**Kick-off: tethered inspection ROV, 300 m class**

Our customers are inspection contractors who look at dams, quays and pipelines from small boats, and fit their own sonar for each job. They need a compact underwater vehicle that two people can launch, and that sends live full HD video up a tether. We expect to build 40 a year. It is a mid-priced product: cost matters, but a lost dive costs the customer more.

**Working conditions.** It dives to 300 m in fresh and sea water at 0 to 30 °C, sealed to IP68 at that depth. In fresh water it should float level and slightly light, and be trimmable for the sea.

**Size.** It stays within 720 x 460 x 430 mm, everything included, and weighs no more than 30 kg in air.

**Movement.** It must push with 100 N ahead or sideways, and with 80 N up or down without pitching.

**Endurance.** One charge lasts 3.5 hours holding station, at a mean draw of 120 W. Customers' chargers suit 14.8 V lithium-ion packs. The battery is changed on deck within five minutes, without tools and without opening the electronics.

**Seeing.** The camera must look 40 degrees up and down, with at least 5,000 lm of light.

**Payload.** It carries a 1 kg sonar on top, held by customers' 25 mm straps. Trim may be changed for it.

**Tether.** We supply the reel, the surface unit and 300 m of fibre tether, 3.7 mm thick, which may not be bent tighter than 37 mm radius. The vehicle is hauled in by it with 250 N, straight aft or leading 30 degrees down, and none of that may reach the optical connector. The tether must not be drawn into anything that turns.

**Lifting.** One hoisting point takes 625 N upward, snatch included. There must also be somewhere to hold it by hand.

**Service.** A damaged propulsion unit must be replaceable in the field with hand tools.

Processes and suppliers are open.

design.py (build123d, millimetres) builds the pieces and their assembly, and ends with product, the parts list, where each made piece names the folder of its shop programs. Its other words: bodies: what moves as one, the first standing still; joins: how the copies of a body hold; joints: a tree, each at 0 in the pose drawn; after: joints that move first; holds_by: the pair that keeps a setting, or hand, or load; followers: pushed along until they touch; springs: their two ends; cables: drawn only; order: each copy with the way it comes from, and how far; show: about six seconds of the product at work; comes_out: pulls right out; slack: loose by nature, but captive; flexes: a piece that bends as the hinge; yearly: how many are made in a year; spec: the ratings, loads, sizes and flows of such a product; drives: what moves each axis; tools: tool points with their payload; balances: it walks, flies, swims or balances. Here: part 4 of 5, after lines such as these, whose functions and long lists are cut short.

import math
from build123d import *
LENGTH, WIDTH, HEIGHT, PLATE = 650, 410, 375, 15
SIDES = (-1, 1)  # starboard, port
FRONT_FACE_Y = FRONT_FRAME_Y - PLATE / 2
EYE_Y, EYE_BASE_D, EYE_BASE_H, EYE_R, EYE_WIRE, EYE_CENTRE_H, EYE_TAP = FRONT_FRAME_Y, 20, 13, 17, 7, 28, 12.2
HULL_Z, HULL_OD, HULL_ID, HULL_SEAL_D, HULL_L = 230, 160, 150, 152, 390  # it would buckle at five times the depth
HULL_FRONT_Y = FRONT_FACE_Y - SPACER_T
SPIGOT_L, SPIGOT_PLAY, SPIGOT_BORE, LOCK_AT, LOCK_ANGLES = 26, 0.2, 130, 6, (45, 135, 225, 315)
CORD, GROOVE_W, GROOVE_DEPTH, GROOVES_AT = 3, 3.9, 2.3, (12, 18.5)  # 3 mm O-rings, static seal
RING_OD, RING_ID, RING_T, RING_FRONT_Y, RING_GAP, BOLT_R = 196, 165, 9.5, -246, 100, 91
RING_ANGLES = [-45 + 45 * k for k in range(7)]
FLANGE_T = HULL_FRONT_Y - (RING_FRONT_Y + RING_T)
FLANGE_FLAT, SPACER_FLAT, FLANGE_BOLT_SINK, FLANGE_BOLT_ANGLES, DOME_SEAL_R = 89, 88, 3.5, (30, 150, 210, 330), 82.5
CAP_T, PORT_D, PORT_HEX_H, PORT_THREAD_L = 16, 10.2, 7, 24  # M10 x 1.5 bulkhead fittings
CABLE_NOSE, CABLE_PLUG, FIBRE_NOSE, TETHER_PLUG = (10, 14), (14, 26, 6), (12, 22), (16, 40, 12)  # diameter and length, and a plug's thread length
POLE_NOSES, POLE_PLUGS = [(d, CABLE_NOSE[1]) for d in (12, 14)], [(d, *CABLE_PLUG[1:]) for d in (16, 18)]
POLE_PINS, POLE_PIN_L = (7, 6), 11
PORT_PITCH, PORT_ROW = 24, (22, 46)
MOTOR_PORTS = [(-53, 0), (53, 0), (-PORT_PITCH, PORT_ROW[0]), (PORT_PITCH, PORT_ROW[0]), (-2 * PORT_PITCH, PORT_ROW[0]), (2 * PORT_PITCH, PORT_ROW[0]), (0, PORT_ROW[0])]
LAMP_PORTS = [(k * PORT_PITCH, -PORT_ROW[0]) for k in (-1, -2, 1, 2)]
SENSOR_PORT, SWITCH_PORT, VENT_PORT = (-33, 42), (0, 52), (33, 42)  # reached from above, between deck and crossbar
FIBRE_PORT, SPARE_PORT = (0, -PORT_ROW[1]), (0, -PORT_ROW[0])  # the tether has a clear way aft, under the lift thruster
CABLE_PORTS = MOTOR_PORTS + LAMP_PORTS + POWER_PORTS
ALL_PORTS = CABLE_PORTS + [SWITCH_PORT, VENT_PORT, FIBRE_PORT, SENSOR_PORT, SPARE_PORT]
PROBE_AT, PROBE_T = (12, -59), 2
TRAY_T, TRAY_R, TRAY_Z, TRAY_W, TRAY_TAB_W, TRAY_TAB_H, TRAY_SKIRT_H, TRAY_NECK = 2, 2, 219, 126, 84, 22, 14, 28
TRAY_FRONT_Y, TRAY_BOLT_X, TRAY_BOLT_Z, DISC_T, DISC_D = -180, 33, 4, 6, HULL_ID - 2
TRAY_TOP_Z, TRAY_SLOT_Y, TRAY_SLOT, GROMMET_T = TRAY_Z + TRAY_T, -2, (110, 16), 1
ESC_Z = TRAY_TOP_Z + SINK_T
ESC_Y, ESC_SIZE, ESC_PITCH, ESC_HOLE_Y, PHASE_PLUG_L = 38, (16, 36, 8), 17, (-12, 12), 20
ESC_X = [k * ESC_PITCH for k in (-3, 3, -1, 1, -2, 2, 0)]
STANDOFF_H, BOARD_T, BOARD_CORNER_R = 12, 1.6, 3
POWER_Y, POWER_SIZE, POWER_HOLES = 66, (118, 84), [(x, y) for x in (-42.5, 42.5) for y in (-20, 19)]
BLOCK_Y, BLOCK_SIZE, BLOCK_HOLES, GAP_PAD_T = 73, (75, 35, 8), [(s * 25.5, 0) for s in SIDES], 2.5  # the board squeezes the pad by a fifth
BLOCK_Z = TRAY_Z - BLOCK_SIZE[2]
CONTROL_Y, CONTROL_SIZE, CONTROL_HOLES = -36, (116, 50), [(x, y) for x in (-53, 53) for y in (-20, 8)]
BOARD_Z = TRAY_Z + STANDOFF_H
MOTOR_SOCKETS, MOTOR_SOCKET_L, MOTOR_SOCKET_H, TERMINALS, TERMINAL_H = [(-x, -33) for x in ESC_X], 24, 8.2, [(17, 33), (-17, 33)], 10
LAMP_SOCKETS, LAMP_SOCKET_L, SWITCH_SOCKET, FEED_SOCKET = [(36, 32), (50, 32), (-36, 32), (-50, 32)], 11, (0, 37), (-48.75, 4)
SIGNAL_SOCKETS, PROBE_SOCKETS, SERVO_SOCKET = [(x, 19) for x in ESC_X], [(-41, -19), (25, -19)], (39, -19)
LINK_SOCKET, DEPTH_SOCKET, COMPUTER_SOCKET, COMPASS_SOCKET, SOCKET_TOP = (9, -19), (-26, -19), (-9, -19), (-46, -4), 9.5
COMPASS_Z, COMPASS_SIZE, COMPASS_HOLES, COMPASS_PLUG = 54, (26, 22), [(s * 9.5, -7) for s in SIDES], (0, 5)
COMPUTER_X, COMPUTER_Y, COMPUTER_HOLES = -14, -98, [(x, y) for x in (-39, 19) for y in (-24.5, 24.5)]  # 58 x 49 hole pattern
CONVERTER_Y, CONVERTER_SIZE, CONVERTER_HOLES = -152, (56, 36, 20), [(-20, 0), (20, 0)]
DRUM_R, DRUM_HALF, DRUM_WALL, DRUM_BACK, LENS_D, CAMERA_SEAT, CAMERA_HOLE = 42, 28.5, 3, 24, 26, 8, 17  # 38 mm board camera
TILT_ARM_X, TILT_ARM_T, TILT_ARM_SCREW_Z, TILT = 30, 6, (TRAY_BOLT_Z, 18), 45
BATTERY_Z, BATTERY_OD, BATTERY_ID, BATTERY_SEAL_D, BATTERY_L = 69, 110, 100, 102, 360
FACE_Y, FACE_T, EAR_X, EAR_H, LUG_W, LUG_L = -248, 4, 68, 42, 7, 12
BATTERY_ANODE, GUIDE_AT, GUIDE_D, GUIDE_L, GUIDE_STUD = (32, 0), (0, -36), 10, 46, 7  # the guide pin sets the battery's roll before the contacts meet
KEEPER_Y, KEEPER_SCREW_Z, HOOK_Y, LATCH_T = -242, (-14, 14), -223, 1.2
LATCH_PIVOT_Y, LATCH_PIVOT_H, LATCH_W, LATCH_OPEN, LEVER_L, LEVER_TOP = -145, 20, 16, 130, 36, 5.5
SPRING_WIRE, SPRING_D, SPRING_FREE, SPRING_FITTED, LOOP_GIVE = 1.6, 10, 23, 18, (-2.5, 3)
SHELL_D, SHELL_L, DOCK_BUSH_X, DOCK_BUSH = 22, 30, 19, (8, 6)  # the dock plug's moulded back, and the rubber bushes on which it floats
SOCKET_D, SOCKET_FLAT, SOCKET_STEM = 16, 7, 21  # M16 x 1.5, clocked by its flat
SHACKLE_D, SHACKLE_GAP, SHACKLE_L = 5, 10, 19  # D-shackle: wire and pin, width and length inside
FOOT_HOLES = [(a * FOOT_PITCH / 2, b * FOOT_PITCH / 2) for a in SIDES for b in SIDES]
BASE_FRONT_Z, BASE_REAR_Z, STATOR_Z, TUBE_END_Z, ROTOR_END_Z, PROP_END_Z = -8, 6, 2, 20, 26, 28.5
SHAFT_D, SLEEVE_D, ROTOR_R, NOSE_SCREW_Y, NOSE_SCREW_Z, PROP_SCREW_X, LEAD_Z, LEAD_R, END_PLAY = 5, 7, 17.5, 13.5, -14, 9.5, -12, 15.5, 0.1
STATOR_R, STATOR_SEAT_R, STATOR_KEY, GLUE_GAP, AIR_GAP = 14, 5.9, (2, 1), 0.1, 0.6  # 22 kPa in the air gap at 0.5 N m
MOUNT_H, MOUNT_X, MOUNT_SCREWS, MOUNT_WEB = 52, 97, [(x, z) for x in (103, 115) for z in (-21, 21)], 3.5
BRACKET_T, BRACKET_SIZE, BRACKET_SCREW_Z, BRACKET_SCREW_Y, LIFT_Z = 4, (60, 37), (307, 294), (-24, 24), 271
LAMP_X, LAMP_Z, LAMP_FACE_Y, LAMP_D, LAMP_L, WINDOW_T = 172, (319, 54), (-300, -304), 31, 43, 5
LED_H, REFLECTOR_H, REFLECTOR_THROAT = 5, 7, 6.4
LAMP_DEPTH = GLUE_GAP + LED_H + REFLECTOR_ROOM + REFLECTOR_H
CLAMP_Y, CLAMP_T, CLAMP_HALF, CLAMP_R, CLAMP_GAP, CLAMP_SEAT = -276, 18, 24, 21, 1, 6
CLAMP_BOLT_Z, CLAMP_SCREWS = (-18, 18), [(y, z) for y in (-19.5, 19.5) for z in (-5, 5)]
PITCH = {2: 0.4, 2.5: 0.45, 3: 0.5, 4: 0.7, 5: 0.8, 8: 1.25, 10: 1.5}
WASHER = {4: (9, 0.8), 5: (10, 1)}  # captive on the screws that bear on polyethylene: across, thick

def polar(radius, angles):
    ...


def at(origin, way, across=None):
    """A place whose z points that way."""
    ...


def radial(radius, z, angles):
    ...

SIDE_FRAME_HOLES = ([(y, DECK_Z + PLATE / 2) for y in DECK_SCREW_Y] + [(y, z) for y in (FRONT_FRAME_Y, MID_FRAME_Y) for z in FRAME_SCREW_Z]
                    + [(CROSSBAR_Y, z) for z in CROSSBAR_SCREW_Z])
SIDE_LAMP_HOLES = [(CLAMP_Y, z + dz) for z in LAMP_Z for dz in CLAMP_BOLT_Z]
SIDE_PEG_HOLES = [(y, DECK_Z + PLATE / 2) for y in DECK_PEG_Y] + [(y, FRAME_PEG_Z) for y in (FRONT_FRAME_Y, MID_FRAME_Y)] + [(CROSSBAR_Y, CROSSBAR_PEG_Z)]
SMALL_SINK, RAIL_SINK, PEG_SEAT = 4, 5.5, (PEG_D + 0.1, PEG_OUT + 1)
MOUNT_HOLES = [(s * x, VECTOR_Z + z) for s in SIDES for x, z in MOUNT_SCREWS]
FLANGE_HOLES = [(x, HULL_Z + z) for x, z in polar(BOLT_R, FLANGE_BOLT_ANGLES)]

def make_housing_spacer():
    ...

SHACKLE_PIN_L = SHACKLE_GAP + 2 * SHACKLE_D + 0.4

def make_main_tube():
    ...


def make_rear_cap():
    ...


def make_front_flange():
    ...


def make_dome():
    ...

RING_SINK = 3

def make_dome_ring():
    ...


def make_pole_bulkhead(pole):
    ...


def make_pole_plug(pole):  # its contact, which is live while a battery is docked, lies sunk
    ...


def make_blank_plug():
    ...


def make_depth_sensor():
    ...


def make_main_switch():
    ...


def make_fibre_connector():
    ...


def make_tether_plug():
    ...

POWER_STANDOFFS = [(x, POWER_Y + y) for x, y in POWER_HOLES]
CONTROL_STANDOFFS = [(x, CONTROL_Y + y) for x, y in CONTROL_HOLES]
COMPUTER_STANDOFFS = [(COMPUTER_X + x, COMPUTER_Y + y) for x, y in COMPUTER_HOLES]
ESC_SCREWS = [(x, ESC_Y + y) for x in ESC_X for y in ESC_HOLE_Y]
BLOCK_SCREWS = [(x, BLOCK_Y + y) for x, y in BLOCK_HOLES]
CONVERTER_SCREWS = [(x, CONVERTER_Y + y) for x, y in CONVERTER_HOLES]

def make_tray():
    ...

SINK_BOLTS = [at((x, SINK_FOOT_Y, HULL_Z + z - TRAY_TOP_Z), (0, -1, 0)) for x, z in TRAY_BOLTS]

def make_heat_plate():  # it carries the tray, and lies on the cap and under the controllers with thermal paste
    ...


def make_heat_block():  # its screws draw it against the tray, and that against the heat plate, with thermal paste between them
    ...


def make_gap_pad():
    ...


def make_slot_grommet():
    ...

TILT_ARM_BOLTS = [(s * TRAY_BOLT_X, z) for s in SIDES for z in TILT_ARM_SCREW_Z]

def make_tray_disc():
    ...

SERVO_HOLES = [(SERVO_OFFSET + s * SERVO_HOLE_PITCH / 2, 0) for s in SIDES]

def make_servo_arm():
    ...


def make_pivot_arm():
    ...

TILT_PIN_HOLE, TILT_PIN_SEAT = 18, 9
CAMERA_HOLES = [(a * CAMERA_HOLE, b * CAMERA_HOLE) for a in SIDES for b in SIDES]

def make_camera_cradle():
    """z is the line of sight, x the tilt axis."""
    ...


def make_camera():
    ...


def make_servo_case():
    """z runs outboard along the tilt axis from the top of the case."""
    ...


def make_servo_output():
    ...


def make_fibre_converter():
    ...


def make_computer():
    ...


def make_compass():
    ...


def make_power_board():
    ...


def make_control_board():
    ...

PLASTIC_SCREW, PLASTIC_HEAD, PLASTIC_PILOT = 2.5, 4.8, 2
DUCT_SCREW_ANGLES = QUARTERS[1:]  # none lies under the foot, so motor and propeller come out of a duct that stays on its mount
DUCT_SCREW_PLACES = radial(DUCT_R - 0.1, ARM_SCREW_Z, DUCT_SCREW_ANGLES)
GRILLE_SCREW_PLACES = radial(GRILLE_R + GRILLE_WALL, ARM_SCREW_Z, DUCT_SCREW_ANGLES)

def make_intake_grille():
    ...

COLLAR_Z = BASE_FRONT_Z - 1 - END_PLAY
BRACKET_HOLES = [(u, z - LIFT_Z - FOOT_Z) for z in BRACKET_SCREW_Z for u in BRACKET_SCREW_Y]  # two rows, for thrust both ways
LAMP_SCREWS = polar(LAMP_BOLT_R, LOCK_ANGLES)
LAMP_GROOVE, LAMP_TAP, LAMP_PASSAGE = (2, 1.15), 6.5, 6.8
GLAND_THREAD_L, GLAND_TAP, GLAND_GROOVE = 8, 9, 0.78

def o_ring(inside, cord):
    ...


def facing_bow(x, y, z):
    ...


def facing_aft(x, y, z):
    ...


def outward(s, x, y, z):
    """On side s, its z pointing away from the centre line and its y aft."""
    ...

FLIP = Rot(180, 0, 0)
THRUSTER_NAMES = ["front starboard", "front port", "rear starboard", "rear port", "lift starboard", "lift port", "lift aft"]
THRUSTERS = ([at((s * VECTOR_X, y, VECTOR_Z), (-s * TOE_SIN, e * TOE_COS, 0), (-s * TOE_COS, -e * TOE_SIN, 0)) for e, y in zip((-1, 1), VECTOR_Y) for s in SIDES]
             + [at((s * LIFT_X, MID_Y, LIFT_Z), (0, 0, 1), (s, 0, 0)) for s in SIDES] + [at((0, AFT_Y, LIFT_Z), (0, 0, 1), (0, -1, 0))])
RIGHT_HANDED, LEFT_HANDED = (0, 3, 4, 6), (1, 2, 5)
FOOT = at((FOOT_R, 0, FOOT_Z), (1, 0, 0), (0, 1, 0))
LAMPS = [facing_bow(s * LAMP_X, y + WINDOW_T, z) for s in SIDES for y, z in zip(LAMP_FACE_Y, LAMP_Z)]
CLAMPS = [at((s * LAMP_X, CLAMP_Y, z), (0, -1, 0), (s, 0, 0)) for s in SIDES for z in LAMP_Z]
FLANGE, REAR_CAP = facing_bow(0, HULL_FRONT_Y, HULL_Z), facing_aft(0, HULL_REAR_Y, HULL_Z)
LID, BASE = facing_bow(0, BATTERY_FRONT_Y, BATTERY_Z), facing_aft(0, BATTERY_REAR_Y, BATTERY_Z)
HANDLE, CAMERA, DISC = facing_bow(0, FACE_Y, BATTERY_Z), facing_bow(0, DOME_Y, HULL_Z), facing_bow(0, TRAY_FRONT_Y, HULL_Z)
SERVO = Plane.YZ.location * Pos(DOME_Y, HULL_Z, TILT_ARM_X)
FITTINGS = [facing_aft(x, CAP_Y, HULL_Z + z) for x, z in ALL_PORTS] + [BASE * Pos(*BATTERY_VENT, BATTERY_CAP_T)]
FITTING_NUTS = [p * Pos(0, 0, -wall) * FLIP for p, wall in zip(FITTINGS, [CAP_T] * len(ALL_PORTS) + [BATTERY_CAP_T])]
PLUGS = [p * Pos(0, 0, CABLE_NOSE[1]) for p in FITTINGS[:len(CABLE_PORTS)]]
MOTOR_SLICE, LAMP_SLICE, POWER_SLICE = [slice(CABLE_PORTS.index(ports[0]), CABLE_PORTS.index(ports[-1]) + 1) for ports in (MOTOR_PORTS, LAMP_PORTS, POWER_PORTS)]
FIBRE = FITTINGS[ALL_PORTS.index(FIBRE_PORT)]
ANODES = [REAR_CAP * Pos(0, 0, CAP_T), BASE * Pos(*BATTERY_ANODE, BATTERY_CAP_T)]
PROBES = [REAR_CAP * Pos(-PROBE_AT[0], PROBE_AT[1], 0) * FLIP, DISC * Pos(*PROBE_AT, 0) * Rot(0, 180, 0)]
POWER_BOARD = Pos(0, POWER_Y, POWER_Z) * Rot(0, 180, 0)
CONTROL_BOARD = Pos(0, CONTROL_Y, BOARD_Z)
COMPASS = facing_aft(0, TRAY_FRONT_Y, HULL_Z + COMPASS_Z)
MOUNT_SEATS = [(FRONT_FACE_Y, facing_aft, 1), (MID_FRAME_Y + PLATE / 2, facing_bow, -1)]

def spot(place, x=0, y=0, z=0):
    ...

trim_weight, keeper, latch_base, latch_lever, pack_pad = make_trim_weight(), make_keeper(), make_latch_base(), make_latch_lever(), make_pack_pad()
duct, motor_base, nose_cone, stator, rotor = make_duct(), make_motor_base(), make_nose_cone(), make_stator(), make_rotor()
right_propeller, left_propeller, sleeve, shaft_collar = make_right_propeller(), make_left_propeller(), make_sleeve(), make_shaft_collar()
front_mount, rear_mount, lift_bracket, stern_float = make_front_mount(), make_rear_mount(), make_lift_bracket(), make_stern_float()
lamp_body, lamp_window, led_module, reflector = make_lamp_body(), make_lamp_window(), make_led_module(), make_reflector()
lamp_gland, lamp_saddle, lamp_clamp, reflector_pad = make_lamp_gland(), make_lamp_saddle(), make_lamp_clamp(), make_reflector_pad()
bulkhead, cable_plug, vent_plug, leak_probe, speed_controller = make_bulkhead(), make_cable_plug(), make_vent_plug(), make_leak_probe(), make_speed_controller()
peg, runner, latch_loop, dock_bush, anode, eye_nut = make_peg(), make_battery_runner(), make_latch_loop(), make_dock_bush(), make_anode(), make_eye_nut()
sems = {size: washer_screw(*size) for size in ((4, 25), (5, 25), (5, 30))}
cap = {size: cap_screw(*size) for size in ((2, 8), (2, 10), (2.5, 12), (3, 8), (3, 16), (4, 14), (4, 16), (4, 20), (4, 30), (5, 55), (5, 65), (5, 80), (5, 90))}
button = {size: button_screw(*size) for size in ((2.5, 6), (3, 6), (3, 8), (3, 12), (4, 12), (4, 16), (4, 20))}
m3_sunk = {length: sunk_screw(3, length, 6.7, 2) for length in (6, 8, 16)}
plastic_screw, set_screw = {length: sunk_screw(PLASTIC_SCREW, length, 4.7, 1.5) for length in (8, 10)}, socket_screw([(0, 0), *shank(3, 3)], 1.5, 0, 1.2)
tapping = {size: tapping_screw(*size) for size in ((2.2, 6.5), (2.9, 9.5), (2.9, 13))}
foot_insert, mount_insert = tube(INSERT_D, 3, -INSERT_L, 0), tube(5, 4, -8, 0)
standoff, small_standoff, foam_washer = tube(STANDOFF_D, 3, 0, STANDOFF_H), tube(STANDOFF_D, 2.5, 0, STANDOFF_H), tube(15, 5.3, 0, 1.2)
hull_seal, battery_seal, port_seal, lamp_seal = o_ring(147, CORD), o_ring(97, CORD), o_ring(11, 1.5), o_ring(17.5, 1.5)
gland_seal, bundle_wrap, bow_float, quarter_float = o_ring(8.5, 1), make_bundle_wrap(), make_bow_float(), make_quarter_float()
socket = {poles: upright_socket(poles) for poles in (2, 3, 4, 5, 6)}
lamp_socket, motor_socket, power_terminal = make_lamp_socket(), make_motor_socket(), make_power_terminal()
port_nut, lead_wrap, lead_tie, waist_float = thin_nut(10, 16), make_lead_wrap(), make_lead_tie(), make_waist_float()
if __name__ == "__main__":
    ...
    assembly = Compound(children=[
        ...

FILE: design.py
        *[outward(s, EAR_X, KEEPER_Y, BATTERY_Z) * keeper for s in SIDES],  # Keeper
        *[outward(s, EAR_X + LATCH_T, KEEPER_Y, BATTERY_Z + z) * button[3, 8] for s in SIDES for z in KEEPER_SCREW_Z],  # Keeper screw
        facing_bow(0, FRONT_FACE_Y, HULL_Z) * make_housing_spacer(),  # Housing spacer-1
        facing_aft(0, HULL_FRONT_Y, HULL_Z) * make_main_tube(),  # Main tube-1
        FLANGE * make_front_flange(),  # Front flange-1
        REAR_CAP * make_rear_cap(),  # Rear cap-1
        *[p * Pos(0, 0, -z - GROOVE_W / 2) * hull_seal for p in (FLANGE, REAR_CAP) for z in GROOVES_AT],  # Hull seal
        *[p * q * m3_sunk[8] for p in (FLANGE, REAR_CAP) for q in radial(HULL_OD / 2 - 0.1, -LOCK_AT, LOCK_ANGLES)],  # Hull screw
        *[facing_aft(x, FRONT_FACE_Y + PLATE - FLANGE_BOLT_SINK, z) * sems[5, 30] for x, z in FLANGE_HOLES],  # Flange screw
        FLANGE * Pos(0, 0, FLANGE_T - GROOVE_DEPTH / 2) * o_ring(2 * DOME_SEAL_R - CORD, CORD),  # Dome seal-1
        FLANGE * Pos(0, 0, FLANGE_T) * make_dome(),  # Dome-1
        FLANGE * Pos(0, 0, FLANGE_T) * make_dome_ring(),  # Dome ring-1
        *[FLANGE * Pos(*p, FLANGE_T + RING_T - RING_SINK) * cap[4, 14] for p in polar(BOLT_R, RING_ANGLES)],  # Ring screw
        *[p * bulkhead for p in FITTINGS[MOTOR_SLICE]],  # Thruster bulkhead
        *[p * bulkhead for p in FITTINGS[LAMP_SLICE]],  # Lamp bulkhead
        FITTINGS[POWER_SLICE][0] * make_pole_bulkhead(0),  # Supply bulkhead-1
        FITTINGS[POWER_SLICE][1] * make_pole_bulkhead(1),  # Return bulkhead-1
        *[p * cable_plug for p in PLUGS[MOTOR_SLICE]],  # Thruster plug
        *[p * cable_plug for p in PLUGS[LAMP_SLICE]],  # Lamp plug
        PLUGS[POWER_SLICE][0] * make_pole_plug(0),  # Supply plug-1
        PLUGS[POWER_SLICE][1] * make_pole_plug(1),  # Return plug-1
        FITTINGS[ALL_PORTS.index(SWITCH_PORT)] * make_main_switch(),  # Main switch-1
        FIBRE * make_fibre_connector(),  # Fibre connector-1
        FIBRE * Pos(0, 0, FIBRE_NOSE[1]) * make_tether_plug(),  # Tether plug-1
        FITTINGS[ALL_PORTS.index(SENSOR_PORT)] * make_depth_sensor(),  # Depth sensor-1
        FITTINGS[ALL_PORTS.index(SPARE_PORT)] * make_blank_plug(),  # Blank plug-1
        *[FITTINGS[k] * vent_plug for k in (ALL_PORTS.index(VENT_PORT), -1)],  # Vent plug
        *[p * Pos(0, 0, 0.55) * port_seal for p in FITTINGS],  # Port seal
        *[p * port_nut for p in FITTING_NUTS],  # Port nut
        *[p * anode for p in ANODES],  # Anode
        *[p * Pos(0, 0, 8) * cap[4, 14] for p in ANODES],  # Anode screw
        *[p * leak_probe for p in PROBES],  # Leak probe
        *[p * Pos(0, 0, PROBE_T) * button[3, 8] for p in PROBES],  # Probe screw
        Pos(0, 0, TRAY_Z) * make_tray(),  # Tray-1
        Pos(0, TRAY_SLOT_Y, TRAY_Z) * make_slot_grommet(),  # Slot grommet-1
        Pos(0, 0, TRAY_TOP_Z) * make_heat_plate(),  # Heat plate-1
        *[Pos(0, 0, TRAY_TOP_Z) * p * button[4, 16] for p in SINK_BOLTS],  # Tray screw
        *[Pos(x, ESC_Y, ESC_Z) * speed_controller for x in ESC_X],  # Speed controller
        *[Pos(x, y, TRAY_Z) * FLIP * button[3, 12] for x, y in ESC_SCREWS],  # Controller screw
        Pos(0, BLOCK_Y, BLOCK_Z) * make_heat_block(),  # Heat block-1
        *[Pos(x, y, BLOCK_Z + 0.05) * FLIP * m3_sunk[16] for x, y in BLOCK_SCREWS],  # Block screw
        Pos(0, BLOCK_Y, BLOCK_Z) * make_gap_pad(),  # Gap pad-1
        Pos(0, CONVERTER_Y, TRAY_TOP_Z) * make_fibre_converter(),  # Fibre converter-1
        *[Pos(x, y, TRAY_Z) * FLIP * button[3, 6] for x, y in CONVERTER_SCREWS],  # Module screw
        *[Pos(x, y, TRAY_TOP_Z) * FLIP * standoff for x, y in POWER_STANDOFFS],  # Standoff
        *[Pos(x, y, TRAY_Z) * standoff for x, y in CONTROL_STANDOFFS],  # Standoff
        *[Pos(x, y, TRAY_Z) * small_standoff for x, y in COMPUTER_STANDOFFS],  # Computer standoff
        POWER_BOARD * make_power_board(),  # Power board-1
        CONTROL_BOARD * make_control_board(),  # Control board-1
        *[POWER_BOARD * Pos(*p, BOARD_T) * motor_socket for p in MOTOR_SOCKETS],  # Motor socket
        *[POWER_BOARD * Pos(*p, BOARD_T) * power_terminal for p in TERMINALS],  # Power terminal
        *[POWER_BOARD * Pos(*p, BOARD_T) * lamp_socket for p in LAMP_SOCKETS],  # Lamp socket
        POWER_BOARD * Pos(*SWITCH_SOCKET, BOARD_T) * socket[2],  # Signal socket-1
        *[CONTROL_BOARD * Pos(*p, BOARD_T) * socket[2] for p in SIGNAL_SOCKETS + PROBE_SOCKETS],  # Signal socket
        *[board * Pos(*p, BOARD_T) * socket[6] for board, p in ((POWER_BOARD, FEED_SOCKET), (CONTROL_BOARD, LINK_SOCKET))],  # Link socket
        *[CONTROL_BOARD * Pos(*p, BOARD_T) * socket[4] for p in (DEPTH_SOCKET, COMPASS_SOCKET)],  # Bus socket
        CONTROL_BOARD * Pos(*COMPUTER_SOCKET, BOARD_T) * socket[5],  # Computer socket-1
        CONTROL_BOARD * Pos(*SERVO_SOCKET, BOARD_T) * socket[3],  # Servo socket-1
        Pos(COMPUTER_X, COMPUTER_Y, BOARD_Z) * make_computer(),  # Computer-1
        *[POWER_BOARD * Pos(*p, BOARD_T) * button[3, 6] for p in POWER_HOLES],  # Board screw
        *[CONTROL_BOARD * Pos(*p, BOARD_T) * button[3, 6] for p in CONTROL_HOLES],  # Board screw
        *[Pos(x, y, BOARD_Z + BOARD_T) * button[2.5, 6] for x, y in COMPUTER_STANDOFFS],  # Computer screw
        DISC * make_tray_disc(),  # Tray disc-1
        COMPASS * make_compass(),  # Compass-1
        *[COMPASS * Pos(*p, BOARD_T) * button[3, 6] for p in COMPASS_HOLES],  # Compass screw
        SERVO * make_servo_arm(),  # Servo arm-1
        SERVO * Pos(0, 0, -2 * TILT_ARM_X - TILT_ARM_T) * make_pivot_arm(),  # Pivot arm-1
        *[facing_aft(x, TRAY_FRONT_Y + TRAY_T * (z == TRAY_BOLT_Z), HULL_Z + z) * cap[3, 16] for x, z in TILT_ARM_BOLTS],  # Arm screw
        SERVO * make_servo_case(),  # Servo case-1
        SERVO * make_servo_output(),  # Servo output-1
        *[SERVO * Pos(*p, TILT_ARM_T + 2) * cap[2, 8] for p in SERVO_HOLES],  # Servo screw
        SERVO * Pos(0, 0, -2 * TILT_ARM_X) * sleeve,  # Tilt bush-1
        SERVO * Pos(0, 0, -TILT_ARM_X - DRUM_HALF + TILT_PIN_SEAT) * FLIP * Solid.make_cylinder(SHAFT_D / 2, 16),  # Tilt pin-1
        CAMERA * make_camera_cradle(),  # Camera cradle-1
        CAMERA * make_camera(),  # Camera-1
        *[CAMERA * Pos(*p, -CAMERA_SEAT - BOARD_T) * FLIP * tapping[2.2, 6.5] for p in CAMERA_HOLES],  # Camera screw
        *[t * duct for t in THRUSTERS],  # Duct
        *[t * motor_base for t in THRUSTERS],  # Motor base
        *[t * nose_cone for t in THRUSTERS],  # Nose cone
        *[t * stator for t in THRUSTERS],  # Stator
        *[t * rotor for t in THRUSTERS],  # Rotor
        *[THRUSTERS[k] * right_propeller for k in RIGHT_HANDED],  # Right propeller
        *[THRUSTERS[k] * left_propeller for k in LEFT_HANDED],  # Left propeller
        *[t * p * sleeve for t in THRUSTERS for p in (Pos(0, 0, BASE_FRONT_Z) * FLIP, Pos(0, 0, TUBE_END_Z))],  # Sleeve bearing
        *[t * Pos(0, 0, COLLAR_Z) * shaft_collar for t in THRUSTERS],  # Shaft collar
        *[t * at((-SHAFT_D / 2 - 3 + 0.02, 0, COLLAR_Z - 3), (-1, 0, 0)) * set_screw for t in THRUSTERS],  # Set screw
        *[t * Pos(s * PROP_SCREW_X, 0, PROP_END_Z - 0.05) * m3_sunk[6] for t in THRUSTERS for s in SIDES],  # Propeller screw
        *[t * Pos(0, s * NOSE_SCREW_Y, NOSE_SCREW_Z) * FLIP * tapping[2.9, 13] for t in THRUSTERS for s in SIDES],  # Nose screw
        *[t * p * Pos(0, 0, -0.05) * plastic_screw[8] for t in THRUSTERS[:-1] for p in DUCT_SCREW_PLACES],  # Duct screw
        THRUSTERS[-1] * make_intake_grille(),  # Intake grille-1
        *[THRUSTERS[-1] * p * Pos(0, 0, -0.05) * plastic_screw[10] for p in GRILLE_SCREW_PLACES],  # Grille screw
        *[t * FOOT * Pos(*p, 0) * foot_insert for t in THRUSTERS for p in FOOT_HOLES],  # Foot insert
        *[t * front_mount for t in THRUSTERS[:2]],  # Front mount
        *[t * rear_mount for t in THRUSTERS[2:4]],  # Rear mount
        *[t * FOOT * Pos(*p, MOUNT_WEB) * cap[3, 8] for t in THRUSTERS[:4] for p in FOOT_HOLES],  # Foot screw
        *[facing(x, y, z) * mount_insert for y, facing, way in MOUNT_SEATS for x, z in MOUNT_HOLES],  # Mount insert
        *[facing(x, y + way * PLATE, z) * button[4, 20] for y, facing, way in MOUNT_SEATS for x, z in MOUNT_HOLES],  # Mount screw
        *[t * FOOT * lift_bracket for t in THRUSTERS[4:]],  # Lift bracket
        *[t * FOOT * Pos(*p, BRACKET_T - 0.05) * m3_sunk[8] for t in THRUSTERS[4:] for p in FOOT_HOLES],  # Lift foot screw
        *[t * FOOT * Pos(*p, BRACKET_T + PLATE - SMALL_SINK) * cap[4, 16] for t in THRUSTERS[4:] for p in BRACKET_HOLES],  # Bracket screw
        *[p * lamp_body for p in LAMPS],  # Lamp body
        *[p * Pos(0, 0, GLUE_GAP - LAMP_DEPTH) * led_module for p in LAMPS],  # LED module
        *[p * Pos(0, 0, GLUE_GAP + LED_H - LAMP_DEPTH) * reflector_pad for p in LAMPS],  # Reflector pad
        *[p * Pos(0, 0, -REFLECTOR_H) * reflector for p in LAMPS],  # Reflector
        *[p * Pos(0, 0, -LAMP_GROOVE[1] / 2) * lamp_seal for p in LAMPS],  # Lamp seal
        *[p * lamp_window for p in LAMPS],  # Lamp window
        *[p * Pos(*q, WINDOW_T) * cap[2, 10] for p in LAMPS for q in LAMP_SCREWS],  # Window screw
        *[p * Pos(0, 0, -LAMP_L - GLAND_GROOVE / 2) * gland_seal for p in LAMPS],  # Gland seal
        *[p * Pos(0, 0, -LAMP_L) * FLIP * lamp_gland for p in LAMPS],  # Lamp gland
        *[p * lamp_saddle for p in CLAMPS],  # Lamp saddle
        *[p * lamp_clamp for p in CLAMPS],  # Lamp clamp
        *[p * at((-CLAMP_SEAT, v, w), (-1, 0, 0)) * cap[2.5, 12] for p in CLAMPS for v, w in CLAMP_SCREWS],  # Clamp screw
        *[outward(s, WIDTH / 2 - SMALL_SINK, y, z) * cap[4, 20] for s in SIDES for y, z in SIDE_LAMP_HOLES],  # Saddle screw
    ])


# ================================================================ product
def copies(name, last, first=1):
    return [f"{name}-{k}" for k in range(first, last + 1)]


def share(name, k, each=1):
    """The copies that belong to unit k, counted from 0."""
    return copies(name, (k + 1) * each, k * each + 1)


def put(names, way=(0, 0, 1), travel=40, place=None):
    """A step of assembly; with a place, the way is given in that place's frame."""
    way = Vector(spot(place, *way)) - place.position if place else Vector(way)
    return {"put": [names] if isinstance(names, str) else names, "from": [round(v, 5) for v in way], "travel": travel}


def all_round(names, place, angles):
    return [put(name, (*way, 0), 20, place) for name, way in zip(names, polar(1, angles))]


PORT, STARBOARD, AFT, BOW, ABOVE, BELOW = (1, 0, 0), (-1, 0, 0), (0, 1, 0), (0, -1, 0), (0, 0, 1), (0, 0, -1)
PROPELLERS = {k: f"{hand} propeller-{n + 1}" for hand, units in (("Right", RIGHT_HANDED), ("Left", LEFT_HANDED)) for n, k in enumerate(units)}


def thruster_steps(k):
    t = THRUSTERS[k]
    nose_sleeve, tail_sleeve = share("Sleeve bearing", k, 2)
    if k < 4:
        foot = [put(f"{'Front' if k < 2 else 'Rear'} mount-{k % 2 + 1}", PORT, 20, t), put(share("Foot screw", k, 4), PORT, 60, t)]
    else:
        foot = [put(share("Lift bracket", k - 4), PORT, 20, t), put(share("Lift foot screw", k - 4, 4), PORT, 20, t)]
    grille = [put("Intake grille-1", BELOW, 60, t)] * (t is THRUSTERS[-1])
    screws = copies("Grille screw", 3) if grille else share("Duct screw", k, 3)
    inserts = [put(share("Mount insert", k, 4), AFT if k < 2 else BOW, 20)] if k < 4 else []
    return {"group": f"{THRUSTER_NAMES[k]} thruster", "steps": [
        put(share("Motor base", k)), put(nose_sleeve, BELOW, 20, t), put(tail_sleeve, ABOVE, 20, t),
        put(share("Stator", k) + share("Rotor", k), ABOVE, 50, t), put(share("Shaft collar", k), BELOW, 20, t), put(share("Set screw", k), STARBOARD, 20, t),
        put(share("Nose cone", k), BELOW, 20, t), put(share("Nose screw", k, 2), BELOW, 50, t),
        put(PROPELLERS[k], ABOVE, 30, t), put(share("Propeller screw", k, 2), ABOVE, 20, t),
        put(share("Duct", k), ABOVE, 40, t), *grille, *all_round(screws, t, DUCT_SCREW_ANGLES), put(share("Foot insert", k, 4), PORT, 20, t), *foot, *inserts]}


def lamp_steps(k):
    inboard = (-SIDES[k // 2], 0, 0)
    return {"group": f"lamp {k + 1}", "steps": [
        put(share("Lamp body", k)), put(share("Gland seal", k), AFT), put(share("Lamp gland", k), AFT), put(share("LED module", k), BOW),
        put(share("Reflector pad", k), BOW), put(share("Reflector", k), BOW), put(share("Lamp seal", k), BOW), put(share("Lamp window", k), BOW), put(share("Window screw", k, 4), BOW),
        put(share("Lamp saddle", k), (SIDES[k // 2], 0, 0)), put(share("Lamp clamp", k), inboard), put(share("Clamp screw", k, 4), inboard)]}


def side_steps(k, plate):
    s = SIDES[k]
    return {"group": f"{plate.lower()} side", "steps": [
        put(f"{plate} plate-1"), *[{"put": share(wrap, k), "in_place": "wound"} for wrap in ("Hand wrap", "Rear wrap", "Corner wrap")],
        put(f"@lamp {2 * k + 1}", (-s, 0, 0)), put(f"@lamp {2 * k + 2}", (-s, 0, 0)), put(share("Saddle screw", k, 4), (s, 0, 0)),
        put(f"@{THRUSTER_NAMES[4 + k]} thruster", (-s, 0, 0)), put(share("Bracket screw", k, 4), (s, 0, 0))]}


def dowels(first, last):
    return [f"Cross dowel-{side * len(SIDE_FRAME_HOLES) + k}" for side in (0, 1) for k in range(first, last + 1)]


def pegs(first, last):
    """Steps that drive these pins into a cross member's two edges."""
    return [put([f"Locating pin-{side * len(SIDE_PEG_HOLES) + k}" for k in range(first, last + 1)], (s, 0, 0), 20) for side, s in enumerate(SIDES)]


def flange_screw_step(k):
    """It goes in through the side plate's front bay; the upper two pass under the frame's arms."""
    x, z = FLANGE_HOLES[k]
    s = math.copysign(1, x)
    return {"put": share("Flange screw", k), "path": [[0, 40, 0], *[[s * 40, 0, 0], [0, 0, -80]] * (z > HULL_Z), [s * 140, 0, 0]]}


def stretched(names):
    return {"put": names, "in_place": "opened"}


PORT_COUNT = len(ALL_PORTS)
PORT_KINDS = {"Thruster": len(MOTOR_PORTS), "Lamp": len(LAMP_PORTS), "Supply": 1, "Return": 1}
BULKHEADS, CABLE_PLUGS = ([name for kind, count in PORT_KINDS.items() for name in copies(f"{kind} {half}", count)] for half in ("bulkhead", "plug"))
TOP_PLUGS = [name for name, (_, z) in zip(CABLE_PLUGS, CABLE_PORTS) if z == PORT_ROW[0]]
CAP_FITTINGS = BULKHEADS + ["Main switch-1", "Fibre connector-1", "Depth sensor-1", "Blank plug-1", "Vent plug-1"]
POWER_SOCKETS = copies("Motor socket", 7) + copies("Lamp socket", 4) + ["Signal socket-1", "Link socket-1"]
CONTROL_SOCKETS = copies("Signal socket", 10, 2) + copies("Bus socket", 2) + ["Computer socket-1", "Link socket-2", "Servo socket-1"]
LATCH_PARTS = ("base", "catch", "lever", "stirrup", "loop", "spring")
ORDER = [
    *[thruster_steps(k) for k in range(7)], *[lamp_steps(k) for k in range(4)], side_steps(0, "Starboard"), side_steps(1, "Port"),
    {"group": "power board", "steps": [put("Power board-1"), put(POWER_SOCKETS, BELOW), put(copies("Power terminal", 2), BELOW)]},
    {"group": "control board", "steps": [put("Control board-1"), put(CONTROL_SOCKETS, ABOVE)]},
    {"group": "camera", "steps": [put("Camera cradle-1"), put("Camera-1", AFT, 80), put(copies("Camera screw", 4), AFT)]},
    {"group": "tray", "steps": [
        put("Tray-1"), stretched(["Slot grommet-1"]), put(copies("Standoff", 4), ABOVE), put(copies("Standoff", 8, 5) + copies("Computer standoff", 4), BELOW),
        put("Fibre converter-1", ABOVE), put(copies("Module screw", 2), BELOW),
        put("Tray disc-1", BOW), put(["Servo arm-1", "Pivot arm-1"], BOW), put(copies("Arm screw", 4), AFT, 17),
        put("@control board", ABOVE), put(copies("Board screw", 8, 5), ABOVE), put("Computer-1", ABOVE), put(copies("Computer screw", 4), ABOVE),
        put("Tilt bush-1", PORT, 20), put("@camera", BOW, 80), put("Tilt pin-1", STARBOARD), put(["Servo case-1", "Servo output-1"], PORT), put(copies("Servo screw", 2), PORT),
        put("Leak probe-2", AFT, 20), put("Probe screw-2", AFT, 20), put("Compass-1", AFT, 20), put(copies("Compass screw", 2), AFT, 20)]},
    {"group": "electronics", "steps": [
        put("Rear cap-1"), stretched(copies("Hull seal", 4, 3)), put("Anode-1", AFT), put("Anode screw-1", AFT), put(copies("Port seal", PORT_COUNT), AFT), put(CAP_FITTINGS, AFT),
        put(copies("Port nut", PORT_COUNT), BOW), put("Leak probe-1", BOW), put("Probe screw-1", BOW), put("Heat plate-1", BOW), put(copies("Tray screw", 2), BOW, 160),
        put("@tray", BOW, 130), put(copies("Speed controller", 7), ABOVE), put(copies("Controller screw", 14), BELOW),
        put("Heat block-1", BELOW), put(copies("Block screw", 2), BELOW), put("Gap pad-1", BELOW), put("@power board", BELOW), put(copies("Board screw", 4), BELOW)]},
    {"group": "bow end", "steps": [
        put("Front flange-1"), stretched(copies("Hull seal", 2)), put("Dome seal-1", BOW), put("Dome-1", BOW), put("Dome ring-1", BOW, 100), put(copies("Ring screw", 7), BOW)]},
    {"group": "main housing", "steps": [
        put("Main tube-1"), put("@bow end", BOW), *all_round(copies("Hull screw", 4), FLANGE, LOCK_ANGLES),
        put("@electronics", AFT, 460), *all_round(copies("Hull screw", 8, 5), REAR_CAP, LOCK_ANGLES)]},
    {"group": "battery base", "steps": [
        put("Battery base-1"), stretched(copies("Battery seal", 4, 3)), put(["Socket seal-1", f"Port seal-{PORT_COUNT + 1}"], AFT), put("Vent plug-2", AFT), put("Battery socket-1", AFT),
        put("Connector nut-1", BOW), put(f"Port nut-{PORT_COUNT + 1}", BOW), put("Anode-2", AFT), put("Anode screw-2", AFT), put("Guide pin-1", AFT)]},
    {"group": "padded pack", "steps": [put("Cell pack-1"), put("Pack pad-1", BOW), put("Pack pad-2", AFT)]},
    {"group": "battery lid", "steps": [
        put("Battery lid-1"), stretched(copies("Battery seal", 2))]},
    {"group": "battery", "steps": [
        put("@battery base"), put("@padded pack", BOW),  # the pack's leads are plugged in here, in the open
        put("Battery tube-1", BOW, 380), *all_round(copies("Battery screw", 8, 5), BASE, LOCK_ANGLES), put("@battery lid", BOW), *all_round(copies("Battery screw", 4), LID, LOCK_ANGLES),
        put("Battery face-1", BOW), put(["Handle plate-1", "Handle bail-1"], BOW), put(copies("Handle screw", 4), BOW),
        *[put(names, (s, 0, 0)) for k, s in enumerate(SIDES) for names in (share("Keeper", k), share("Keeper screw", k, 2))]]},
    {"group": "deck", "steps": [
        put("Deck-1"), put(dowels(1, 5), ABOVE), *pegs(1, 2), put(copies("Strap bracket", 2), ABOVE), put(copies("Strap screw", 4), ABOVE),
        put(copies("Foam block", 2) + copies("Bow float", 2) + copies("Waist float", 2) + copies("Quarter float", 2), BELOW), put(copies("Foam washer", 12) + copies("Foam washer", 20, 17), BELOW),
        put(copies("Foam screw", 4) + copies("Deck float screw", 8) + copies("Waist float screw", 4), BELOW, 90)]},
    {"group": "crossbar", "steps": [put("Crossbar-1"), put(dowels(12, 13), BOW), *pegs(5, 5), put("@lift aft thruster", AFT), put(share("Bracket screw", 2, 4), BOW),
                                    put(copies("Stern float", 2), AFT), put(copies("Foam washer", 16, 13), AFT), put(copies("Float screw", 4), AFT, 100)]},

    {"group": "shackled grip", "steps": [put("Shackle bow-1"), {"put": ["Tether grip-1"], "in_place": "threaded"}]},
    {"group": "dock plug", "steps": [put("Dock plug-1"), stretched(copies("Dock bush", 2))]},
    {"group": "dock", "steps": [
        put("Dock plate-1"), put("@dock plug", BOW), put(copies("Dock plug screw", 2), BOW),
        put("Eye washer-3", BOW), put("Eye screw-2", BOW), put("Eye washer-2", AFT), put("Stern eye-1", AFT)]},
    put("Front frame-1"), put(dowels(6, 8) + copies("Cross dowel", 28, 27), BOW), *pegs(3, 3), put(copies("Battery rail", 2), AFT), put(copies("Rail screw", 4), BOW),
    put("Battery collar-1", BOW), put(copies("Collar screw", 4), AFT), put(copies("Battery runner", 2), AFT),
    put("Middle frame-1", AFT), put(dowels(9, 11), BOW), *pegs(4, 4), put(copies("Rail screw", 8, 5), AFT),
    put(copies("Dock post", 4), AFT), put(copies("Post screw", 4), BOW), put("@dock", AFT), put(copies("Dock screw", 4), AFT),
    put(copies("Trim weight", 4), BELOW), put(copies("Weight screw", 8), BELOW), put(copies("Trim weight", 8, 5), AFT), put(copies("Weight screw", 16, 9), AFT),
    *[step for k in range(4) for step in (put(f"@{THRUSTER_NAMES[k]} thruster", (SIDES[k % 2], 0, 0), 100), put(share("Mount screw", k, 4), AFT if k < 2 else BOW, 30))],
    put("Eye screw-1", ABOVE), put("Eye washer-1", ABOVE), put("@deck", ABOVE, 130), put(copies("Frame screw", 28, 27), ABOVE),
    put("Bow guard-1", ABOVE, 60), put(copies("Guard screw", 2), ABOVE), put("Hoist plate-1", ABOVE), put("Hoist ring-1", ABOVE),
    put("@starboard side", STARBOARD, 120), put(copies("Frame screw", 11), STARBOARD),
    {"put": ["@crossbar"], "path": [[12, 0, 0], [0, 0, 160]]}, put(copies("Frame screw", 13, 12), STARBOARD),
    put("@port side", PORT, 120), put(copies("Frame screw", 26, 14), PORT),
    {"put": copies("Bundle wrap", 4) + copies("Lead wrap", 2), "in_place": "wound"}, {"put": copies("Cable tie", 2) + copies("Lead tie", 2), "in_place": "tied"},
    # The housing, wired and sealed on the bench, goes in last; for service its plugs and four screws are undone, and it comes out at the bow.
    put("Housing spacer-1", BOW, 130), put("@main housing", BOW, 540), *[flange_screw_step(k) for k in range(4)],
    {"put": TOP_PLUGS, "path": [[0, 25, 0], [0, 0, -45], [0, 130, 0]]},  # under the aft thruster's nose
    put([name for name in CABLE_PLUGS if name not in TOP_PLUGS], AFT, 150), put("Tether plug-1", AFT, 150), put("@shackled grip", AFT, 120), put("Shackle pin-1", STARBOARD, 25),
    # The battery is docked only now, and drawn before any plug is undone, so that none is handled live. The latches go in through the side plates' arches.
    put("@battery", BOW, 460),
    *[step for k, s in enumerate(SIDES) for step in (
        {"put": [f"Latch {part}-{k + 1}" for part in LATCH_PARTS], "path": [[0, -5, 0], [s * 10, 0, 0], [0, 80, 0], [s * 140, 0, 0]]},
        put(share("Latch screw", k, 2), (s, 0, 0), 30))]]


def made(name, material, finish, **more):
    return name, {"folder": name.lower().replace(" ", "_"), "material": material, "finish": finish, **more}


def bought(name, what, material, finish, **more):
    return name, {"bought": what, "material": material, "finish": finish, **more}


def stainless(name, what, **more):
    return bought(name, what, "stainless steel 316", "stainless steel", **more)


def thread(male, d, start, end, pitch=None):
    return {"male": male, "d": d, "pitch": pitch or PITCH[d], "from": list(start), "to": list(end)}


def fitting(name, what, finish, grams, nose=None):
    sleeve = [thread(True, nose[0], (0, 0, PORT_HEX_H + 0.5), (0, 0, nose[1]), 1)] if nose else []
    return bought(name, what, "aluminium 6061-T6", finish, grams=grams, threads=[thread(True, 10, (0, 0, -2), (0, 0, -PORT_THREAD_L)), *sleeve])


def plug(name, what, finish, grams, nose, size):
    return bought(name, what, "aluminium 6061-T6", finish, grams=grams, threads=[thread(False, nose[0], (0, 0, -size[2]), (0, 0, 0), 1)])


def washered(name, d, length):
    """Tightened lightly, M5 to 0.5 and M4 to 0.3 N m, so that the polyethylene under the washer doesn't flow."""
    what = f"socket cap screw M{d} x {length} with captive {WASHER[d][0]} mm washer and locking patch"
    return stainless(name, what, threads=[thread(True, d, (0, 0, 0), (0, 0, WASHER[d][1] - length))])


def base_threads(holes):
    return [thread(False, 3, (*p, 0), (*p, 5.5)) for p in holes]


WHITE, BLACK, ANODISED, ALLOY, POM = "#f1f1ee plastic", "#0c0c0e plastic", "#161617 anodised", "aluminium 6061-T6", "acetal (POM)"
MOTOR = "flooded brushless outrunner motor 16 V 350 W, 9 teeth, 12 magnets in an epoxy-coated mild steel flux ring, potted, with vented rotor"
SERVO_UNIT = "hobby servo 5 V 0.3 N m, metal gears, 29 x 13"
HOIST_UNIT = "swivel hoist ring with female M8 thread, turning and tilting, working load 1.5 kN at any angle"
LATCH = f"sprung over-centre draw latch with safety catch, 400 N; compression spring {SPRING_WIRE} x {SPRING_D}, 6 active coils, free length {SPRING_FREE}, 16 N/mm"
SHACKLE_UNIT = "D-shackle 5 mm, working load 1.5 kN"
FOAM = "rigid closed-cell PVC subsea foam, 250 kg/m3, crush point 50 bar, for 300 m; sealed with polyurethane paint"
CONTACTS = {"Thruster": ("3 poles 30 A", CABLE_NOSE, CABLE_PLUG, 12, 8), "Lamp": ("3 poles 5 A", CABLE_NOSE, CABLE_PLUG, 12, 8),  # and the grams of both halves
            **{kind: (f"1 pole 120 A, {pin} mm pin, M{nose[0]} x 1 sleeve", nose, size, 20, 14) for kind, pin, nose, size in zip(("Supply", "Return"), POLE_PINS, POLE_NOSES, POLE_PLUGS)}}
PIECES = dict([
    *[made(name, "HDPE", WHITE) for name in ("Starboard plate", "Port plate", "Deck", "Front frame", "Middle frame", "Crossbar", "Battery collar", "Housing spacer")],
    made("Dock plate", "HDPE", BLACK),
    made("Bow guard", "aluminium 5052-H32", "#15161a paint"), made("Strap bracket", "stainless steel 316", "stainless steel"), made("Hoist plate", "stainless steel 316", "stainless steel"),
    *[made(name, "foam", "#232220 paint", grade=FOAM) for name in ("Foam block", "Bow float")],
    *[made(name, "foam", "#d4d4d0 paint", grade=FOAM) for name in ("Waist float", "Quarter float", "Stern float")],
    *[made(name, POM, "#232220 plastic") for name in ("Battery rail", "Battery runner")], made("Trim weight", "stainless steel 316", "#232220 paint"), made("Dock post", ALLOY, ANODISED),
    *[made(name, ALLOY, ANODISED) for name in ("Main tube", "Front flange", "Rear cap", "Dome ring", "Battery tube", "Battery lid", "Battery base", "Lamp body")],
    made("Battery face", ALLOY, "#2a2824 anodised"), made("Pack pad", "foam", "dark grey rubber"), made("Dome", "acrylic", "clear"), made("Lamp window", "acrylic", "clear"),
    made("Reflector pad", "foam", "#d8d8d4 rubber", grade="closed-cell silicone sponge, soft, to 200 C"), made("Heat block", ALLOY, "aluminium"),
    made("Tray", "aluminium 5052-H32", "aluminium"), made("Heat plate", ALLOY, "aluminium"), *[made(name, POM, BLACK) for name in ("Tray disc", "Servo arm", "Pivot arm")],
    made("Power board", "FR4", "green plastic"), made("Control board", "FR4", "green plastic"),
    made("Duct", "PC", BLACK), *[made(name, "PA12", BLACK) for name in ("Camera cradle", "Motor base", "Nose cone", "Intake grille", "Front mount", "Rear mount")],
    made("Right propeller", "PA12", "#2a4c9c plastic"), made("Left propeller", "PA12", "#2a4c9c plastic"),
    made("Lift bracket", "stainless steel 316", "stainless steel"), made("Lamp saddle", POM, WHITE), made("Lamp clamp", POM, WHITE),
    *[stainless(name, what) for what, names in {
        "ISO4762 M2x8": ["Servo screw"], "ISO4762 M2x10": ["Window screw"], "ISO4762 M2.5x12": ["Clamp screw"], "ISO4762 M3x16": ["Arm screw"],
        "ISO4762 M4x14": ["Ring screw", "Anode screw"], "ISO4762 M4x20": ["Saddle screw"], "ISO4762 M4x30": ["Weight screw"],
        "ISO4762 M5x55": ["Foam screw"], "ISO4762 M5x65": ["Waist float screw"], "ISO4762 M5x80": ["Deck float screw"], "ISO4762 M5x90": ["Float screw"],
        "ISO7380 M2.5x6": ["Computer screw"], "ISO7380 M3x6": ["Module screw", "Board screw", "Compass screw"], "ISO7380 M3x8": ["Latch screw", "Probe screw"], "ISO7380 M3x12": ["Controller screw"],
        "ISO7380 M4x16": ["Tray screw"], "ISO10642 M3x8": ["Battery screw", "Hull screw"], "ISO10642 M3x16": ["Block screw"],
        **{f"{size} with locking patch": [name] for name, size in (
            ("Propeller screw", "ISO10642 M3x6"), ("Set screw", "ISO4026 M3x3"), ("Foot screw", "ISO4762 M3x8"), ("Lift foot screw", "ISO10642 M3x8"),
            ("Mount screw", "ISO7380 M4x20"), ("Bracket screw", "ISO4762 M4x16"),
            ("Eye screw", "ISO4017 M8x30"), ("Handle screw", "ISO7380 M4x12"), ("Keeper screw", "ISO7380 M3x8"))},
        "TAPPING 2.2x6.5": ["Camera screw"], "TAPPING 2.9x9.5": ["Guard screw"], "TAPPING 2.9x13": ["Nose screw", "Strap screw"],
        "half-length grooved pin ISO 8745, 5 x 16": ["Tilt pin"],  # its grooves, which bite into the cradle, aren't drawn
        "half-length grooved pin ISO 8745, 5 x 20": ["Locating pin"],  # its grooves aren't drawn
        "ISO4035 M10": ["Port nut"], "ISO4035 M16x1.5": ["Connector nut"], "STANDOFF M3x12": ["Standoff"], "STANDOFF M2.5x12": ["Computer standoff"],
        "large washer ISO 7093, 8.4 x 24": ["Eye washer"], "large washer ISO 7093, 5.3 x 15": ["Foam washer"],
        "folding chest handle 92 mm": ["Handle plate", "Handle bail"], "draw latch keeper": ["Keeper"],
        LATCH: ["Latch base", "Latch lever", "Latch stirrup", "Latch loop"],
    }.items() for name in names],
    bought("Latch spring", LATCH, "stainless spring steel 301", "stainless steel", grams=3), bought("Latch catch", LATCH, "stainless spring steel 301", "stainless steel", flexible=True),
    washered("Frame screw", 5, 25), washered("Flange screw", 5, 30), *[washered(name, 4, 25) for name in ("Collar screw", "Rail screw", "Post screw", "Dock screw")],
    stainless("Dock plug screw", "shoulder screw 5 x 6, M4 x 10, with locking patch", threads=[thread(True, 4, (0, 0, -DOCK_BUSH[1]), (0, 0, -DOCK_BUSH[1] - 10))]),
    stainless("Guide pin", "threaded locating pin 10 x 46, M5, with locking patch", threads=[thread(True, 5, (0, 0, 0), (0, 0, -GUIDE_STUD))]),
    *[stainless(name, f"countersunk screw for plastics 2.5 x {long}", threads=[thread(True, PLASTIC_SCREW, (0, 0, -1.2), (0, 0, -long), -1.1)]) for name, long in (("Duct screw", 8), ("Grille screw", 10))],
    stainless("Shackle bow", f"bow of a {SHACKLE_UNIT}", threads=[thread(False, SHACKLE_D, (-SHACKLE_GAP / 2, 0, 0), (-SHACKLE_PIN_L / 2, 0, 0))]),
    stainless("Shackle pin", f"screw pin of a {SHACKLE_UNIT}", threads=[thread(True, SHACKLE_D, (0, 0, SHACKLE_D + 1.5 - SHACKLE_PIN_L), (0, 0, -SHACKLE_PIN_L))]),
    stainless("Cross dowel", "cross dowel nut M5, 10 x 12", threads=[thread(False, 5, (0, 0, 4.9), (0, 0, -4.9))]),
    *[stainless(name, what, threads=[thread(False, 8, (0, 0, 0), (0, 0, EYE_TAP))]) for name, what in (("Hoist ring", HOIST_UNIT), ("Stern eye", "eye nut M8"))],
    stainless("Shaft collar", "shaft collar 5 x 11 x 6", threads=[thread(False, 3, (-5.5, 0, -3), (-2.5, 0, -3))]),
    ("Foot insert", {"bought": "INSERT M3x5"}), ("Mount insert", {"bought": "INSERT M4x8"}),
    *[bought(name, f"ORING {size}", "rubber NBR", "black rubber") for name, size in (
        ("Hull seal", "147x3"), ("Battery seal", "97x3"), ("Dome seal", "162x3"), ("Port seal", "11x1.5"), ("Socket seal", "17.5x1.5"), ("Lamp seal", "17.5x1.5"), ("Gland seal", "8.5x1"))],
    *[bought(name, "self-fusing rubber tape 25 mm", "rubber EPDM", "black rubber") for name in ("Hand wrap", "Rear wrap", "Corner wrap", "Bundle wrap", "Lead wrap")],
    *[bought(name, "cable tie 3.5 mm", "PA6", BLACK, flexible=True) for name in ("Cable tie", "Lead tie")],
    bought("Slot grommet", "edge grommet for 2 mm sheet", "rubber EPDM", "black rubber"), bought("Dock bush", "grommet 5 x 8 for 4 mm plate", "rubber EPDM", "black rubber"),
    bought("Gap pad", "very soft thermal gap pad 75 x 35 x 2.5, 3 W/mK, insulating, self-adhesive", "silicone", "#9db4c8 rubber", grams=19),
    bought("Tether grip", "moulded strain relief with aramid cord loop, for 3.7 mm tether", "rubber CR", "black rubber"),
    bought("Stator", MOTOR, "electrical steel M270-35A", "#1d4a35 plastic", grams=70),
    bought("Rotor", MOTOR, "stainless steel 316", "#303134 paint", grams=80, threads=[thread(False, 3, (s * PROP_SCREW_X, 0, ROTOR_END_Z), (s * PROP_SCREW_X, 0, 22)) for s in SIDES]),  # shaft and roof are stainless, the flux ring is not
    *[bought(name, "flanged polymer plain bearing 5 x 7 x 6", POM, "#d9d2b4 plastic") for name in ("Sleeve bearing", "Tilt bush")],
    bought("Cell pack", "lithium-ion pack 4S12P of 10 A 18650 cells, 14.8 V 31 Ah 460 Wh 120 A, with self-resetting protection board, thermistor, 150 A fuse and keyed bullet plugs",
           "PC", "#2f6db5 plastic", grams=2550),
    bought("Battery socket", "wet-mate bulkhead socket 2 poles 120 A, M16 x 1.5 with flat", "stainless steel 316", "black rubber", grams=75,
           threads=[thread(True, SOCKET_D, (0, 0, -2), (0, 0, -SOCKET_STEM), 1.5)]),
    bought("Dock plug", "wet-mate flanged plug 2 poles 120 A, overmoulded on two 10 mm2 cables", "stainless steel 316", "black rubber", grams=80),
    *[fitting(f"{kind} bulkhead", f"keyed subsea bulkhead socket M10, {poles}, 60 bar, with leads", ANODISED, grams, nose) for kind, (poles, nose, _, grams, _) in CONTACTS.items()],
    *[plug(f"{kind} plug", f"keyed subsea cable plug with screw sleeve, {poles}, 60 bar", ANODISED, grams, nose, size) for kind, (poles, nose, size, _, grams) in CONTACTS.items()],
    plug("Tether plug", "optical subsea plug with screw sleeve, for 3.7 mm tether", "stainless steel", 20, FIBRE_NOSE, TETHER_PLUG),
    fitting("Vent plug", "vent and relief plug M10", "#2b7fc0 paint", 12),
    fitting("Blank plug", "blank penetrator M10", ANODISED, 9), fitting("Depth sensor", "pressure and temperature sensor 60 bar, I2C, M10", "#b02820 paint", 12),
    fitting("Main switch", "rotary bulkhead switch 24 V 5 A, M10", "#b02820 paint", 16), fitting("Fibre connector", "optical bulkhead connector for 3.7 mm tether, M10", "stainless steel", 30, FIBRE_NOSE),
    bought("Anode", "zinc anode 20 x 8", "zinc", "zinc"), bought("Leak probe", "leak probe 3.3 V", "FR4", "blue plastic", grams=1),
    bought("Speed controller", "sensorless brushless speed controller 7-26 V 30 A, reversing, with keyed phase plug", ALLOY, "#2b5fa8 paint", grams=20, threads=base_threads([(0, y) for y in ESC_HOLE_Y])),
    bought("Fibre converter", "gigabit fibre media converter 1310 nm 5 V 2 W", ALLOY, "dark grey paint", grams=70, threads=base_threads(CONVERTER_HOLES)),
    bought("Compass", "three-axis magnetometer module 3.3 V, I2C, 26 x 22, with keyed plug", "FR4", "blue plastic", grams=3),
    bought("Computer", "single-board computer 5 V 5 W, 85 x 56, with network and USB plugs", "FR4", "green plastic", grams=50),
    bought("Camera", "full HD board camera 5 V 1 W, 38 x 38, with wide lens", ALLOY, BLACK, grams=70),
    bought("Servo case", SERVO_UNIT, "ABS", BLACK, grams=20), bought("Servo output", SERVO_UNIT, ALLOY, "aluminium", grams=2),
    bought("Motor socket", "XT60 board socket with plug, 30 A continuous", "PA6", "yellow plastic", grams=8), bought("Power terminal", "press-fit power terminal M6, 13 x 13, 25 pins, 240 A, with screw and crimp lug", "brass C360", "brass", grams=20),
    bought("Lamp socket", "XH side-entry header with plug, 3 poles, 3 A", "PA6", WHITE), bought("Signal socket", "XH header with plug, 2 poles, 3 A", "PA6", WHITE),
    bought("Servo socket", "XH header with plug, 3 poles, 3 A", "PA6", WHITE), bought("Bus socket", "XH header with plug, 4 poles, 3 A", "PA6", WHITE),
    bought("Computer socket", "XH header with plug, 5 poles, 3 A", "PA6", WHITE), bought("Link socket", "XH header with plug, 6 poles, 3 A", "PA6", WHITE),
    bought("LED module", "LED module 1500 lm 10-24 V 15 W on aluminium board with dimmable driver and thermal cut-back", ALLOY, "#f3e98a plastic", grams=3),
    bought("Reflector", "LED reflector 15 mm", ALLOY, "chrome", grams=1),
    bought("Lamp gland", "potted cable gland M8", ALLOY, "#1a9bd7 paint", grams=3, threads=[thread(True, 8, (0, 0, 0), (0, 0, -GLAND_THREAD_L))])])

BATTERY = (["Battery tube-1", "Battery lid-1", "Battery base-1", "Cell pack-1", "Battery socket-1", "Socket seal-1", "Connector nut-1", "Battery face-1", "Handle plate-1",
            "Guide pin-1", "Anode-2", "Anode screw-2", "Vent plug-2", f"Port seal-{PORT_COUNT + 1}", f"Port nut-{PORT_COUNT + 1}"] + copies("Battery seal", 4) + copies("Battery screw", 8) + copies("Pack pad", 2)
           + copies("Handle screw", 4) + copies("Keeper", 2) + copies("Keeper screw", 4))
LATCHES = ("starboard latch", "port latch")
UNLATCHED = {name: LATCH_OPEN for name in LATCHES}


def spin(turns):
    return {name: 360 * n for name, n in zip(THRUSTER_NAMES, turns)}


product = {
    "name": "Inspection ROV, 300 m class",
    "yearly": 40,
    "pieces": PIECES,
    "bodies": {
        "frame": ["Front frame-1"],
        **{f"{name} rotor": [PROPELLERS[k], *share("Rotor", k), *share("Shaft collar", k), *share("Set screw", k), *share("Propeller screw", k, 2)] for k, name in enumerate(THRUSTER_NAMES)},
        "camera": ["Camera cradle-1", "Camera-1", "Servo output-1", "Tilt pin-1", *copies("Camera screw", 4)],
        "battery": BATTERY, "bail": ["Handle bail-1"], "shackle": ["Shackle bow-1", "Shackle pin-1", "Tether grip-1"],
        **{f"{name} {part}": share(f"Latch {part}", k) for k, name in enumerate(LATCHES) for part in ("catch", "lever", "loop")},
        **{f"{name} stirrup": share("Latch stirrup", k) + share("Latch spring", k) for k, name in enumerate(LATCHES)}},
    "joins": [
        *[[f"Stator-{k + 1}", f"Motor base-{k + 1}", "glue"] for k in range(7)],
        *[[name, f"Motor base-{k + 1}", "press"] for k in range(7) for name in share("Sleeve bearing", k, 2)],
        *[[name, f"Duct-{k + 1}", "press"] for k in range(7) for name in share("Foot insert", k, 4)],  # knurled and set hot
        *[[name, mount, "press"] for k, mount in enumerate(copies("Front mount", 2) + copies("Rear mount", 2)) for name in share("Mount insert", k, 4)],  # knurled and set hot
        *[[name, "Tray-1", "press"] for name in copies("Standoff", 8) + copies("Computer standoff", 4)],  # self-clinching
        *[[name, "Power board-1", "press"] for name in copies("Power terminal", 2)], ["Gap pad-1", "Heat block-1", "glue"],  # the pad is self-adhesive
        *[[name, "Power board-1", "solder"] for name in POWER_SOCKETS], *[[name, "Control board-1", "solder"] for name in CONTROL_SOCKETS],
        *[[f"{wrap}-{k + 1}", plate, "press"] for k, plate in enumerate(("Starboard plate-1", "Port plate-1")) for wrap in ("Hand wrap", "Rear wrap", "Corner wrap")],  # tape, wound on stretched
        *[[name, "Front frame-1", "tie"] for name in copies("Cable tie", 2)], *[[f"Lead tie-{k}", f"Lead wrap-{k}", "tie"] for k in (1, 2)],
        ["Tether grip-1", "Shackle bow-1", "tie"],
        *[[name, member, "press"] for name, member in zip(copies("Locating pin", 10), 2 * ["Deck-1", "Deck-1", "Front frame-1", "Middle frame-1", "Crossbar-1"])],
        *[[f"Lamp body-{k}", f"Lamp clamp-{k}", "clamp"] for k in range(1, 5)],
        *[[name, "Cell pack-1", "glue"] for name in copies("Pack pad", 2)],
        *[[f"LED module-{k}", f"Lamp body-{k}", "glue"] for k in range(1, 5)],  # thermal adhesive, which takes the heat to the wet body
        ["Tilt bush-1", "Pivot arm-1", "press"], ["Tilt pin-1", "Camera cradle-1", "press"], ["Servo output-1", "Camera cradle-1", "glue"]],
